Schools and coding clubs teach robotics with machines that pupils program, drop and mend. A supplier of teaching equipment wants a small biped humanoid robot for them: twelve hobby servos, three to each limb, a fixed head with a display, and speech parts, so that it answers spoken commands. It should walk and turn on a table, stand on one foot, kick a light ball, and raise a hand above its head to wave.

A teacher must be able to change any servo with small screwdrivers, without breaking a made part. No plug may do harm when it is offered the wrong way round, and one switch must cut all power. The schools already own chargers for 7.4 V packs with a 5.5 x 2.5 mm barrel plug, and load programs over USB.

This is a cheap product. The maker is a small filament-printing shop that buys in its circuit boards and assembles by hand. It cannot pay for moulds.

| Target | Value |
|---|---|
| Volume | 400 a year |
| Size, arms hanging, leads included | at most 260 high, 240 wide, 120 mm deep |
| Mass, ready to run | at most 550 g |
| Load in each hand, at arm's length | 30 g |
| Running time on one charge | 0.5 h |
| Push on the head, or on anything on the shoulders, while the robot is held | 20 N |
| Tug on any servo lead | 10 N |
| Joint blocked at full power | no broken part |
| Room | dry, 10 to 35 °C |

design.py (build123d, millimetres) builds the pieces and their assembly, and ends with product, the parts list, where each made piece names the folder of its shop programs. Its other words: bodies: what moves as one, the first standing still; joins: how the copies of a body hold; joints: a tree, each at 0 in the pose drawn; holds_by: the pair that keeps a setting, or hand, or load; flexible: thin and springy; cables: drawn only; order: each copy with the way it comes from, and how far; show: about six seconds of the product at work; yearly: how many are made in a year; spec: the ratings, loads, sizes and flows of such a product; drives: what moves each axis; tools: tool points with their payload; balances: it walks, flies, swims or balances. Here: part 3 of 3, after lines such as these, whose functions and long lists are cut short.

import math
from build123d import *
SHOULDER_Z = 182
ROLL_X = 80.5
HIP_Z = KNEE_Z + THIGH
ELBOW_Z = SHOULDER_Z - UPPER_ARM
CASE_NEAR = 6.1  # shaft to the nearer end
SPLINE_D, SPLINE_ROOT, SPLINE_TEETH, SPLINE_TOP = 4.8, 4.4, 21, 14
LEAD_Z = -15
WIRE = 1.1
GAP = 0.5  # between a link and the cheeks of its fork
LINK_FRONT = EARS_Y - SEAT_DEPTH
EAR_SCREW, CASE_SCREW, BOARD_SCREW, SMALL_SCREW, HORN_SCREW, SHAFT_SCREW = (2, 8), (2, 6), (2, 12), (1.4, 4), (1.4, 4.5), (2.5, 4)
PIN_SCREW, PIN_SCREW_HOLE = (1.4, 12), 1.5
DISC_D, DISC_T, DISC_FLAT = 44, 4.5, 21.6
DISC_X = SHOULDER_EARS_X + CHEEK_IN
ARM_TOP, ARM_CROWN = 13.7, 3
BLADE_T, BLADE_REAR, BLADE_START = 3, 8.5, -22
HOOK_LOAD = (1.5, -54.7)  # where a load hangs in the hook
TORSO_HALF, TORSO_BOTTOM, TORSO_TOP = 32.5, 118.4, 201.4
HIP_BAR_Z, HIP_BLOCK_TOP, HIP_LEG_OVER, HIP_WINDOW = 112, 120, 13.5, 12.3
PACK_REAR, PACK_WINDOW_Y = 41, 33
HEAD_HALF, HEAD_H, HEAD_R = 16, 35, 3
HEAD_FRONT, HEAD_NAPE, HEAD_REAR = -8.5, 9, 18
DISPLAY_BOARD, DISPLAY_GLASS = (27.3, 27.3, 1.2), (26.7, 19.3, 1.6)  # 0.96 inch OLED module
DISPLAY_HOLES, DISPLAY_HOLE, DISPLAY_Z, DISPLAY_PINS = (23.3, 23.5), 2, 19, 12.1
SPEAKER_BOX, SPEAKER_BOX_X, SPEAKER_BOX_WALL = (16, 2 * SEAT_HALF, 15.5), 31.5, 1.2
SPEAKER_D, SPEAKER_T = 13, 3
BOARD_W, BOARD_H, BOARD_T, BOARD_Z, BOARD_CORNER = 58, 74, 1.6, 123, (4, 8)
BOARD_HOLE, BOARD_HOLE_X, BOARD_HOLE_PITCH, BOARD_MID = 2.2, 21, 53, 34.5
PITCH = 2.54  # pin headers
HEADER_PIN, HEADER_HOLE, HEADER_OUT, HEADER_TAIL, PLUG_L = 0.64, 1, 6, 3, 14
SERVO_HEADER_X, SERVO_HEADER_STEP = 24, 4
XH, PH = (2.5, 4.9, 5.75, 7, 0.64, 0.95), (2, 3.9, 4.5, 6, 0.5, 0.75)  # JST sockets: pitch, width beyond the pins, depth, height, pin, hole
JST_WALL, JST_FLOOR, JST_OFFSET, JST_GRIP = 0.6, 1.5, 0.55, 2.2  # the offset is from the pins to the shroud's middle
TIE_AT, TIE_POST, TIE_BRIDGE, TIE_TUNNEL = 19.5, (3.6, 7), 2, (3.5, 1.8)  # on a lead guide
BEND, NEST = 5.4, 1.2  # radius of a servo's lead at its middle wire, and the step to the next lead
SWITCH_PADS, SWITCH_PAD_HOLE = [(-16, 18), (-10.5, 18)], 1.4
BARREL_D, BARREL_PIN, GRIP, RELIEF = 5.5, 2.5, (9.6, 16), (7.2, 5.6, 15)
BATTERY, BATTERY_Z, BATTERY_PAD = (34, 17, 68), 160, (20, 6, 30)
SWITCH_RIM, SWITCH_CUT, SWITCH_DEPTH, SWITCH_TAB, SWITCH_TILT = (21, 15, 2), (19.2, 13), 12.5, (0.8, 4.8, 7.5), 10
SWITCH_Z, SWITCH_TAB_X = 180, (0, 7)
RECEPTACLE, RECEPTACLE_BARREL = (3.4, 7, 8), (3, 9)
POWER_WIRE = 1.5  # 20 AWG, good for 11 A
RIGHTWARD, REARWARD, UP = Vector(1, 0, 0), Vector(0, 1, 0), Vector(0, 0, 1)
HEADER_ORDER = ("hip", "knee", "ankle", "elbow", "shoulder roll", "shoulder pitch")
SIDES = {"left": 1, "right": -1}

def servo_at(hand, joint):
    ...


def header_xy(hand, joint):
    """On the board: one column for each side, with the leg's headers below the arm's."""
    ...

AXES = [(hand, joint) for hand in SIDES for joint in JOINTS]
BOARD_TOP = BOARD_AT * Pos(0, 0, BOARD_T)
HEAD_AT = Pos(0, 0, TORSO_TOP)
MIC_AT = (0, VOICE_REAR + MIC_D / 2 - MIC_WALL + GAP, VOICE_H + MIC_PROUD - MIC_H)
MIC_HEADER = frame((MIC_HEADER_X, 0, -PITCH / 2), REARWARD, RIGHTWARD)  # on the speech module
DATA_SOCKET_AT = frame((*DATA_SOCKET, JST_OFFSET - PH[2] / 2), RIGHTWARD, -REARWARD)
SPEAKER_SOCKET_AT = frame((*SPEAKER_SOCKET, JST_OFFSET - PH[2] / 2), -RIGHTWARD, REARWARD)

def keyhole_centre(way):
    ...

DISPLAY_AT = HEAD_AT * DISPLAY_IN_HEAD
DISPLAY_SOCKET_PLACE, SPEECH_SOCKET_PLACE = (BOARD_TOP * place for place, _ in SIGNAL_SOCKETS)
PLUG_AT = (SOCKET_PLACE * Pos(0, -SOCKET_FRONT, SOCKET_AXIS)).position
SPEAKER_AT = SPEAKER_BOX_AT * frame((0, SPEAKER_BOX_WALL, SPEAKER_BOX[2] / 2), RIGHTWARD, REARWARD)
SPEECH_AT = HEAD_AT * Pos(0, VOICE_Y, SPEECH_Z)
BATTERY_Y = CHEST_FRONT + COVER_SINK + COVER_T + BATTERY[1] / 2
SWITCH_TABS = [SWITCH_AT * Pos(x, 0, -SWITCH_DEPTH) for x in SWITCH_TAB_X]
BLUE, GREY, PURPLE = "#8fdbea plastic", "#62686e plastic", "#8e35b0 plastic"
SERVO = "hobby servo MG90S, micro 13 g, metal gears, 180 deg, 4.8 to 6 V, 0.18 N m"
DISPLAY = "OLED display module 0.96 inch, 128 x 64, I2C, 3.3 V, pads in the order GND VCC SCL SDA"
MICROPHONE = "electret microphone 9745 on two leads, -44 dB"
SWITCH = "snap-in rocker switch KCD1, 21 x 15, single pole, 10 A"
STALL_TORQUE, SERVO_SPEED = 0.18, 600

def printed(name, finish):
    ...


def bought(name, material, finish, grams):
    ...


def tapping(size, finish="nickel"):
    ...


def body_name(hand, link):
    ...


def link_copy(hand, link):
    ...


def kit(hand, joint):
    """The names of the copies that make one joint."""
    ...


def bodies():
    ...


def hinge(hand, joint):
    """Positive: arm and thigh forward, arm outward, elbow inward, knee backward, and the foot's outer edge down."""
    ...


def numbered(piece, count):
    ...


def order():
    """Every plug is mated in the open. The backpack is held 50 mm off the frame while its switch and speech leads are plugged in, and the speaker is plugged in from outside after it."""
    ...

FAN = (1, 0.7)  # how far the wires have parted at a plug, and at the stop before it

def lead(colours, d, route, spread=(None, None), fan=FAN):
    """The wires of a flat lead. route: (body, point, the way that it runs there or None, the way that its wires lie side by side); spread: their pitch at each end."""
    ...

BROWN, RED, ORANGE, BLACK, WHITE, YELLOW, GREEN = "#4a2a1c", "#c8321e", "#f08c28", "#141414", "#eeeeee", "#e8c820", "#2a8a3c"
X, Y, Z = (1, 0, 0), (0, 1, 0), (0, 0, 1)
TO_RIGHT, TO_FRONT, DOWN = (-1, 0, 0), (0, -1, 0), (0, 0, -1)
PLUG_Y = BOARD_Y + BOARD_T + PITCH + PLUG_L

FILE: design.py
def servo_route(hand, joint):
    """From the plug to the servo, laid out for the left side. The links are named without their side."""
    z, x = BOARD_Z + header_xy(hand, joint)[1], SERVO_HEADER_X
    rank = HEADER_ORDER.index(joint)
    nest = min(rank, 5 - rank)  # each lead turns outside its neighbour's
    way, bend = (-1 if rank < 3 else 1), BEND + NEST * nest
    outlet = (servo_at("left", joint) * Pos(CASE_NEAR, 0, LEAD_Z)).position
    ox, oy, oz = outlet
    hole_y, hole_z = keyhole_centre(1)
    route = [("torso", (x, PLUG_Y, z), Y, X), *[("torso", (x, PLUG_Y + bend, level), (0, 0, way), X) for level in (z + way * bend, BOARD_Z + BOARD_MID + way * (TIE_AT + TIE_POST[1] / 2))]]
    route += [("torso", (22, 12.5 + 2 * nest, TORSO_TOP - 1), (0, -0.2, 1), X) if way > 0 else ("torso", (25.5, 26.5 + NEST * nest, TORSO_BOTTOM), (0.2, -0.4, -1), X)]
    if joint in ("shoulder roll", "elbow"):
        high = 1 - 2 * (joint == "elbow")
        through = (hole_y, SHOULDER_Z + hole_z + 0.7 * high)
        arch = [("torso", (30, 13 + nest, 208 + high), (1, -0.2, 0), Y), ("torso", (43, 7 + nest, 206 + high), None, Y)] if hand == "left" else [("torso", (30, 10 + nest, 211 + high), (1, -0.7, 0), Y)]
        route += [*arch, ("yoke", (46, -9, 201 + high), None, Y), ("yoke", (DISC_X, *through), (1, 0, -0.15), Y), ("yoke", (DISC_X + DISC_T, *through), X, Y)]
    lift, loop_x = {"left": (20, 8), "right": (23, 4.5)}[hand]  # of the loops over the shoulder and beside the shin
    return route + {
        "shoulder pitch": [("torso", (27, 8, 209.5), (0.25, -1, 0), (1, 0.25, 0)), ("torso", (ox, 0, TORSO_TOP), DOWN, (1, 0.2, 0)), ("torso", outlet, DOWN, Y)],
        "shoulder roll": [("upper arm", (ox - 7, oy, SHOULDER_Z + lift), X, Y), ("upper arm", (ox, oy, SHOULDER_Z + ARM_TOP - 3), DOWN, (1, 0.5, 0)), ("upper arm", outlet, DOWN, X)],
        "elbow": [("yoke", (ROLL_X + 4, 1, SHOULDER_Z + lift - 3), (1, 0.3, 0.05), Y), ("upper arm", (ROLL_X + 25, 4, SHOULDER_Z), DOWN, Y),
                  ("upper arm", (ROLL_X + 9, oy, ELBOW_Z + 17.3), (-1, 0, -0.15), Y), ("forearm", (ox, oy, oz + 4.5), (-0.1, 0, -1), (1, 1, 0)), ("forearm", outlet, DOWN, X)],
        "hip": [("torso", (ox + 4, 12, HIP_Z + 5), (-0.5, -0.1, -1), (1, 0.8, 0)), ("torso", (ox, 2 * BEND, oz), DOWN, Y), ("torso", (ox, BEND, oz - BEND), TO_FRONT, DOWN),
                ("torso", outlet, Z, TO_FRONT)],
        "knee": [("torso", (28, 33, 102), (0, 0.8, -1), X), ("thigh", (28, 47, 80), DOWN, X), ("shin", (22, 33, 66), (-0.3, -1, 0), (1, 0, 1)),
                 ("shin", (ox + 1, 14, oz + BEND + 1), (-0.2, -1, -0.2), Z), ("shin", (ox, BEND, oz + BEND), TO_FRONT, Z), ("shin", outlet, DOWN, TO_FRONT)],
        "ankle": [("torso", (26, 37, 103), (0, 0.9, -1), X), ("thigh", (22, 55, 72), DOWN, X), ("shin", (16, 30, 46), (-0.4, -1, -0.4), X), ("shin", (loop_x + 1, 10, 40), (-0.3, -1, -0.4), X), ("shin", (loop_x, -3, 31), (0, -1, -1.2), X),
                  ("foot", (ox - BEND, oy, oz + BEND), DOWN, X), ("foot", outlet, X, Z)],
    }[joint]


def servo_lead(hand, joint):
    flip = lambda v: v and (SIDES[hand] * Vector(v).X, Vector(v).Y, Vector(v).Z)
    route = [(body_name(hand, link), flip(at), flip(way), flip(wide)) for link, at, way, wide in servo_route(hand, joint)]
    return lead((ORANGE, RED, BROWN), WIRE, route, (PITCH, None), FAN[:1])


def torso_lead(colours, d, route, spread=(None, None)):
    return lead(colours, d, [("torso", *stop) for stop in route], spread)


def other_leads():
    spot = lambda place, *at: (place * Pos(*at)).position
    display = spot(DISPLAY_SOCKET_PLACE, 0, 0, XH[3] + JST_GRIP)
    speech, data, sound = (spot(place, 0, 0, PH[3] + JST_GRIP) for place in (SPEECH_SOCKET_PLACE, SPEECH_AT * DATA_SOCKET_AT, SPEECH_AT * SPEAKER_SOCKET_AT))
    in_head = spot(DISPLAY_AT, 0, DISPLAY_PINS, DISPLAY_BOARD[2] + GAP)
    mic_plug, mic = spot(SPEECH_AT * MIC_HEADER, 0, 0, PITCH + PLUG_L), spot(HEAD_AT, *MIC_AT)
    relief = PLUG_AT - UP * (GRIP[1] + RELIEF[2])
    leads = torso_lead((BLACK, "#3a1414"), POWER_WIRE, [((0, BATTERY_Y + 4, BATTERY_Z - BATTERY[2] / 2), DOWN, X), ((-1, -1, HIP_BAR_Z), DOWN, X), ((-1, -2, 94), (0.1, 0, -1), X),
                                                        ((4, 8.5, 73), (0.2, 1, 0), X), (relief, Z, X)])
    # The display's pads, from the left as seen on its face, and its socket's pins, from the top: ground (black), 3.3 V (red), SCL (yellow), SDA (green)
    leads += torso_lead((GREEN, YELLOW, RED, BLACK), 0.7, [(display, Y, Z), (display + Vector(0, 9, 3), (0, 1, 1), (-1, -0.5, 0.5)), ((-12, 28, 193), None, TO_RIGHT), ((-3, 14, TORSO_TOP), Z, TO_RIGHT),
                                      ((0, HEAD_NAPE, TORSO_TOP + 7), TO_FRONT, TO_RIGHT), ((0, 3.5, TORSO_TOP + 13), Z, TO_RIGHT), (in_head + Vector(0, 5, -5), Z, TO_RIGHT), (in_head, TO_FRONT, TO_RIGHT)], (XH[0], PITCH))
    # The speech lead's loop lets the backpack stand 80 mm off the frame.
    leads += torso_lead((RED, BLACK, YELLOW, WHITE), 0.7, [(speech, Y, Z), (speech + Vector(0, 6, -7), DOWN, (1, 0.6, 0)), ((14.5, 26.5, 158), DOWN, X), ((14.5, 31.5, 153), Y, X), ((14.5, 36.5, 158), Z, X), ((14, 36.5, 188), Z, X),
                                      ((12, 26, 195), TO_FRONT, X), ((data.X + 1, 16.5, TORSO_TOP - 1), Z, X), (data, Y, X)], (PH[0], PH[0]))
    leads += torso_lead((BLACK, RED), 0.7, [(spot(SPEAKER_AT, 0, 0, SPEAKER_T) + UP * 3, Y, X), ((SPEAKER_BOX_X, 12, TORSO_TOP + 11.5), Y, X), ((SPEAKER_BOX_X, 38, TORSO_TOP + 10), Y, X),
                                            (sound + Vector(7, 10, 1), TO_RIGHT, TO_FRONT), (sound, TO_FRONT, TO_RIGHT)], (4, PH[0]))
    leads += torso_lead((WHITE, BLACK), 0.9, [(mic_plug, X, Y), (mic_plug + Vector(6, 8, 0), Y, X), ((26, PACK_REAR + 3.5, TORSO_TOP + 6), TO_RIGHT, Y), ((14, PACK_REAR + 3.5, TORSO_TOP + 7), TO_RIGHT, Y),
                                              (mic + Vector(4.5, 0, -4.5), TO_RIGHT, Y), (mic, Z, Y)], (PITCH, PITCH))
    for place, pad in zip(SWITCH_TABS, SWITCH_PADS[::-1]):  # with a loop, so that the backpack comes 60 mm off before they are unplugged
        tab, end = spot(place, 0, RECEPTACLE_BARREL[1], -RECEPTACLE[2] / 2), spot(BOARD_TOP, *pad, 0)
        leads += torso_lead((RED,), POWER_WIRE, [(tab, DOWN, X), ((tab.X + 1, 34, 152), DOWN, X), ((end.X - 3, 35, 131), DOWN, X), ((end.X - 1, 28.5, 124.5), TO_FRONT, X), ((end.X, 22, 131), Z, X),
                                                 (end + Vector(0, 2, 0), TO_FRONT, X), (end, TO_FRONT, X)])
    return leads


PUSH, TIP, LEAN = 25, 7, 12  # the free ankle pushes off, the standing one follows it, and then leans the weight over its own sole


def pose(seconds, ankles=(0, 0), left=(0, 0), right=(0, 0), left_arm=(0, 0, 0), right_arm=(0, 0, 0)):
    """ankles: left and right; each leg: hip and knee; each arm: pitch, roll and elbow."""
    values = (*left_arm, *left, ankles[0], *right_arm, *right, ankles[1])
    return {"move": {f"{hand} {joint}": value for (hand, joint), value in zip(AXES, values)}, "seconds": seconds}


STRIDE = {"left": (-10, -10), "right": (10, 10), "left_arm": (25, 5, 15), "right_arm": (-10, 5, 15)}
GUARD = (50, 45, 55)


product = {
    "name": "Twelve-servo printed biped robot",
    "yearly": 400,
    "pieces": {
        **printed("Torso frame", BLUE), **printed("Chest", BLUE), **printed("Chest cover", BLUE), **printed("Star", PURPLE), **printed("Backpack", BLUE),
        **printed("Lead guide", GREY), **printed("Head", BLUE), **printed("Head lid", BLUE), **printed("Voice housing", BLUE), **printed("Speaker box", BLUE),
        **printed("Shoulder yoke", GREY), **printed("Left upper arm", BLUE), **printed("Right upper arm", BLUE), **printed("Left forearm", GREY), **printed("Right forearm", GREY),
        **printed("Thigh", BLUE), **printed("Left shin", BLUE), **printed("Right shin", BLUE), **printed("Left foot", GREY), **printed("Right foot", GREY), **printed("Pivot pin", GREY),
        "Controller board": {"folder": "controller_board", "material": "FR4", "finish": "green"},
        "Servo case": bought(SERVO, "pa6, glass-filled", "black plastic", 12.7),
        "Servo output": {**bought(SERVO, "brass", "brass", 0.7), "threads": [{"male": False, "d": SHAFT_SCREW[0], "pitch": 0.45, "from": [0, 0, SPLINE_TOP], "to": [0, 0, SPLINE_TOP - SHAFT_SCREW[1] - 1]}]},
        "Single horn": bought("servo horn, one arm, 21-tooth 4.8 spline", "pa6", "black plastic", 0.25),
        "Double horn": bought("servo horn, two arms, 21-tooth 4.8 spline", "pa6", "black plastic", 0.35),
        "Ear screw": tapping(EAR_SCREW), "Shell screw": tapping(EAR_SCREW), "Head screw": tapping(EAR_SCREW), "Lid screw": tapping(CASE_SCREW), "Housing screw": tapping(CASE_SCREW),
        "Board screw": tapping(BOARD_SCREW), "Board spacer": bought("nylon spacer for M2, plain, 4 x 2.2 x 4", "pa66", "white plastic", 0.04),
        "Horn screw": tapping(HORN_SCREW, "blackened steel"), "Display screw": tapping(SMALL_SCREW, "blackened steel"), "Module screw": tapping(SMALL_SCREW, "blackened steel"),
        "Shaft screw": {"bought": "ISO7045 M{}x{}".format(*SHAFT_SCREW), "finish": "nickel"},  # set with a drop of thread lock
        "Pin screw": tapping(PIN_SCREW, "blackened steel"), "Speaker screw": tapping(BOARD_SCREW),
        "Servo header": bought("three-pin servo header for boards, 2.54 mm, 3 A", "brass pins in pbt", "black plastic", 0.18),
        "Servo plug": bought("servo lead's JR crimp plug 1x3, keyed, 2.54 mm pitch, 3 A", "pbt", "black plastic", 0.4),
        "Display socket": bought("keyed socket for boards JST B4B-XH, 2.5 mm pitch, 3 A", "brass pins in pa66", "white plastic", 0.35),
        "Display plug": bought("keyed crimp plug JST XHP-4, 2.5 mm pitch, 3 A", "pa66", "white plastic", 0.35),
        "Speech socket": bought("keyed socket for boards JST B4B-PH, 2 mm pitch, 2 A", "brass pins in pa66", "white plastic", 0.2),
        "Speech plug": bought("keyed crimp plug JST PHR-4, 2 mm pitch, 2 A", "pa66", "white plastic", 0.2),
        "Speaker plug": bought("keyed crimp plug JST PHR-2, 2 mm pitch, 2 A", "pa66", "white plastic", 0.1),
        "Microphone plug": bought("crimp plug 1x2, 2.54 mm pitch, 3 A", "pbt", "black plastic", 0.3),
        "Power socket": bought("high-current barrel power socket KLDHCX-8, 5.5 x 2.5, for boards, 24 V 8 A", "pbt", "black plastic", 1.8),
        "Power plug": bought("DC barrel plug 5.5 x 2.5, moulded on its lead, 8 A", "pvc", "black plastic", 3.5),
        "Battery": bought("lithium polymer battery pack 2S, 34 x 17 x 68, 7.4 V 1800 mAh 10 C, with protection board and thermistor", "cells in a shrink sleeve", "#2456b8 plastic", 76),
        "Battery pad": bought("self-adhesive soft polyurethane foam pad 20 x 30 x 6, 15 kPa at 25% squeeze", "foam", "black foam", 0.3),
        "Switch housing": bought(SWITCH, "pa66", "black plastic", 2.8),
        "Switch rocker": bought(SWITCH, "pa66", "black plastic", 0.9),
        "Switch receptacle": bought("insulated flag receptacle for a 4.8 x 0.8 tab, crimped, 10 A", "brass in pa66", "red plastic", 0.5),
        "Lead cord": {**bought("braided polyester cord 1 mm, cut to 200 mm", "polyester", "white plastic", 0.15), "flexible": True},
        "Display board": bought(DISPLAY, "glass epoxy board", "#1d3f8f plastic", 2),
        "Display glass": bought(DISPLAY, "glass", "#0a0f16 plastic", 1.8),
        "Speech module": bought("offline speech recognition module with speaker amplifier, UART, 5 V 0.5 W", "glass epoxy board", "#15181c plastic", 3),
        "Microphone can": bought(MICROPHONE, "aluminium", "aluminium", 0.6),
        "Microphone cloth": bought(MICROPHONE, "polyester cloth", "black", 0.01),
        "Speaker": bought("small loudspeaker 13 x 3, 8 ohm, 0.5 W", "steel and mylar", "black plastic", 1),
    },
    "bodies": {**bodies(), "rocker": ["Switch rocker-1"]},
    "joins": [
        *[[socket_copy, "Controller board-1", "solder"] for socket_copy in (*numbered("Servo header", 12), "Display socket-1", "Speech socket-1", "Power socket-1")],
        *[[f"Servo plug-{n}", f"Servo header-{n}", "press"] for n in range(1, 13)],
        ["Display plug-1", "Display socket-1", "press"], ["Speech plug-1", "Speech socket-1", "press"], ["Power plug-1", "Power socket-1", "press"],
        *[[plug_copy, "Speech module-1", "press"] for plug_copy in ("Speech plug-2", "Speaker plug-1", "Microphone plug-1")],
        *[[receptacle_copy, "Switch housing-1", "press"] for receptacle_copy in numbered("Switch receptacle", 2)],
        *[[f"Lead cord-{n}", f"Lead guide-{(n + 1) // 2}", "tie"] for n in range(1, 5)],
        ["Chest cover-1", "Chest-1", "snap"],
        ["Star-1", "Chest cover-1", "glue"], ["Battery pad-1", "Torso frame-1", "glue"], ["Microphone can-1", "Voice housing-1", "glue"],
        ["Speaker-1", "Speaker box-1", "glue"], ["Switch housing-1", "Backpack-1", "snap"],
    ],
    "joints": [
        *[hinge(*axis) for axis in AXES],
        {"name": "main switch", "type": "hinge", "on": "torso", "moves": "rocker", "at": [0, PACK_REAR + SWITCH_RIM[2] / 2, SWITCH_Z], "axis": [0, 0, 1], "range": [0, 2 * SWITCH_TILT],
         "holds_by": ["Switch rocker-1", "Switch housing-1"]},
    ],
    "drives": [{"joint": f"{hand} {joint}", "by": [kit(hand, joint)["case"], kit(hand, joint)["output"]], "rated": round(STALL_TORQUE / 3, 2), "peak": STALL_TORQUE, "speed": SERVO_SPEED, "brake": False}
               for hand, joint in AXES],
    "tools": [{"on": link_copy(hand, "forearm"), "at": [s * (ROLL_X + HOOK_LOAD[0]), (LINK_FRONT + BLADE_REAR) / 2, ELBOW_Z + HOOK_LOAD[1]], "payload_kg": 0.03} for hand, s in SIDES.items()],
    "balances": True,
    # Rails:
    #   7.4 V, 8 A at most: the battery, by its 8 A barrel plug, a resettable fuse that holds 4 A and trips at 8, and the 10 A main switch, which cuts all drives and serves as the stop.
    #     Walking takes 2.5 A from it, and twelve servos that start or stall together 7.9 A.
    #   5 V, 8 A, twice: a synchronous step-down converter for the legs' six servos and one for the arms'. Six take 1.5 A at work and 4.8 A at their peak (0.8 A each).
    #     The ESP32 switches them on in turn once the pulses run, and reads their current at a shunt. On a lasting stall it sheds the arms and then the legs, and both under 6.2 V of battery.
    #     Each servo's header has its own resettable fuse, which holds 1.1 A and trips at 2.
    #     It also has its own shunt and switch. A second controller, which the USB port can't reach, opens the switch when the servo takes over 0.65 A for 1 s, until the robot is switched off.
    #   5 V, 2 A, for the logic: a third converter on the battery. It feeds the speech module and the 3.3 V regulator, which holds down to 4.9 V of battery.
    #   3.3 V, 0.8 A: the linear regulator. It feeds the ESP32, the second controller, the USB bridge, the shunts' amplifiers and the display.
    # Each servo has its driver and its potentiometer in its case. Its own lead (brown ground, red 5 V, orange pulses) reaches a 3 A header in a keyed pocket, and one ESP32 output.
    # The USB port carries data only; a TVS array at its socket clamps both lines to ground.
    # The display has four wires to the XH socket (I2C), and the speech module four to the PH socket (UART); microphone and speaker have two each to the speech module.
    # The microphone's plain plug takes no harm the wrong way round. There are no brakes, fans or further sensors. The battery is unplugged and charged by its own plug, on an 8.4 V charger.
    # The servos are ordered with their leads cut to length, so that no spare is stowed: 100 mm for hip and shoulder pitch, 165 for knee and shoulder roll, 220 for the ankle and 250 for the elbow.
    "cables": [*[wire for axis in AXES for wire in servo_lead(*axis)], *other_leads()],
    "order": order(),
    "show": [
        {"light": True, "seconds": 0.1},
        pose(0.4, (-TIP, PUSH)), pose(0.45, (-LEAN, LEAN), **STRIDE), pose(0.35, **STRIDE),
        pose(0.4, (PUSH, -TIP), **STRIDE), pose(0.45, (LEAN, -LEAN)), pose(0.35),
        pose(0.4, (-TIP, PUSH), left_arm=(20, 20, 30)), pose(0.55, (-LEAN, LEAN), right=(0, 35), left_arm=GUARD),
        pose(0.4, (-LEAN, LEAN), right=(40, 10), left_arm=GUARD, right_arm=(-10, 10, 0)), pose(0.4, (-LEAN, LEAN), left_arm=GUARD),
        pose(0.7, left_arm=(90, 55, 90), right_arm=(145, 20, 45)),
        pose(0.35, left_arm=(40, 30, 50), right_arm=(145, 60, -20)), pose(0.35, left_arm=(0, 10, 25), right_arm=(145, 5, 45)),
        pose(0.7),
    ],
    "spec": {"grams": 509, "size": [177, None, 237], "volts": 7.4, "run_hours": 0.5,
             "loads": [{"joint": "left ankle", "newton_metres": STALL_TORQUE}, {"joint": "left shoulder roll", "newton_metres": STALL_TORQUE},
                       {"on": "Head-1", "newtons": 20, "way": [0, 1, 0], "at": [0, HEAD_FRONT, TORSO_TOP + HEAD_H - HEAD_R]},
                       {"on": "Speaker box-1", "newtons": 20, "way": [-1, 0, 0], "at": [SPEAKER_BOX_X + SPEAKER_BOX[0] / 2, 0, TORSO_TOP + SPEAKER_BOX[2] - SPEAKER_BOX_WALL]}]},
}
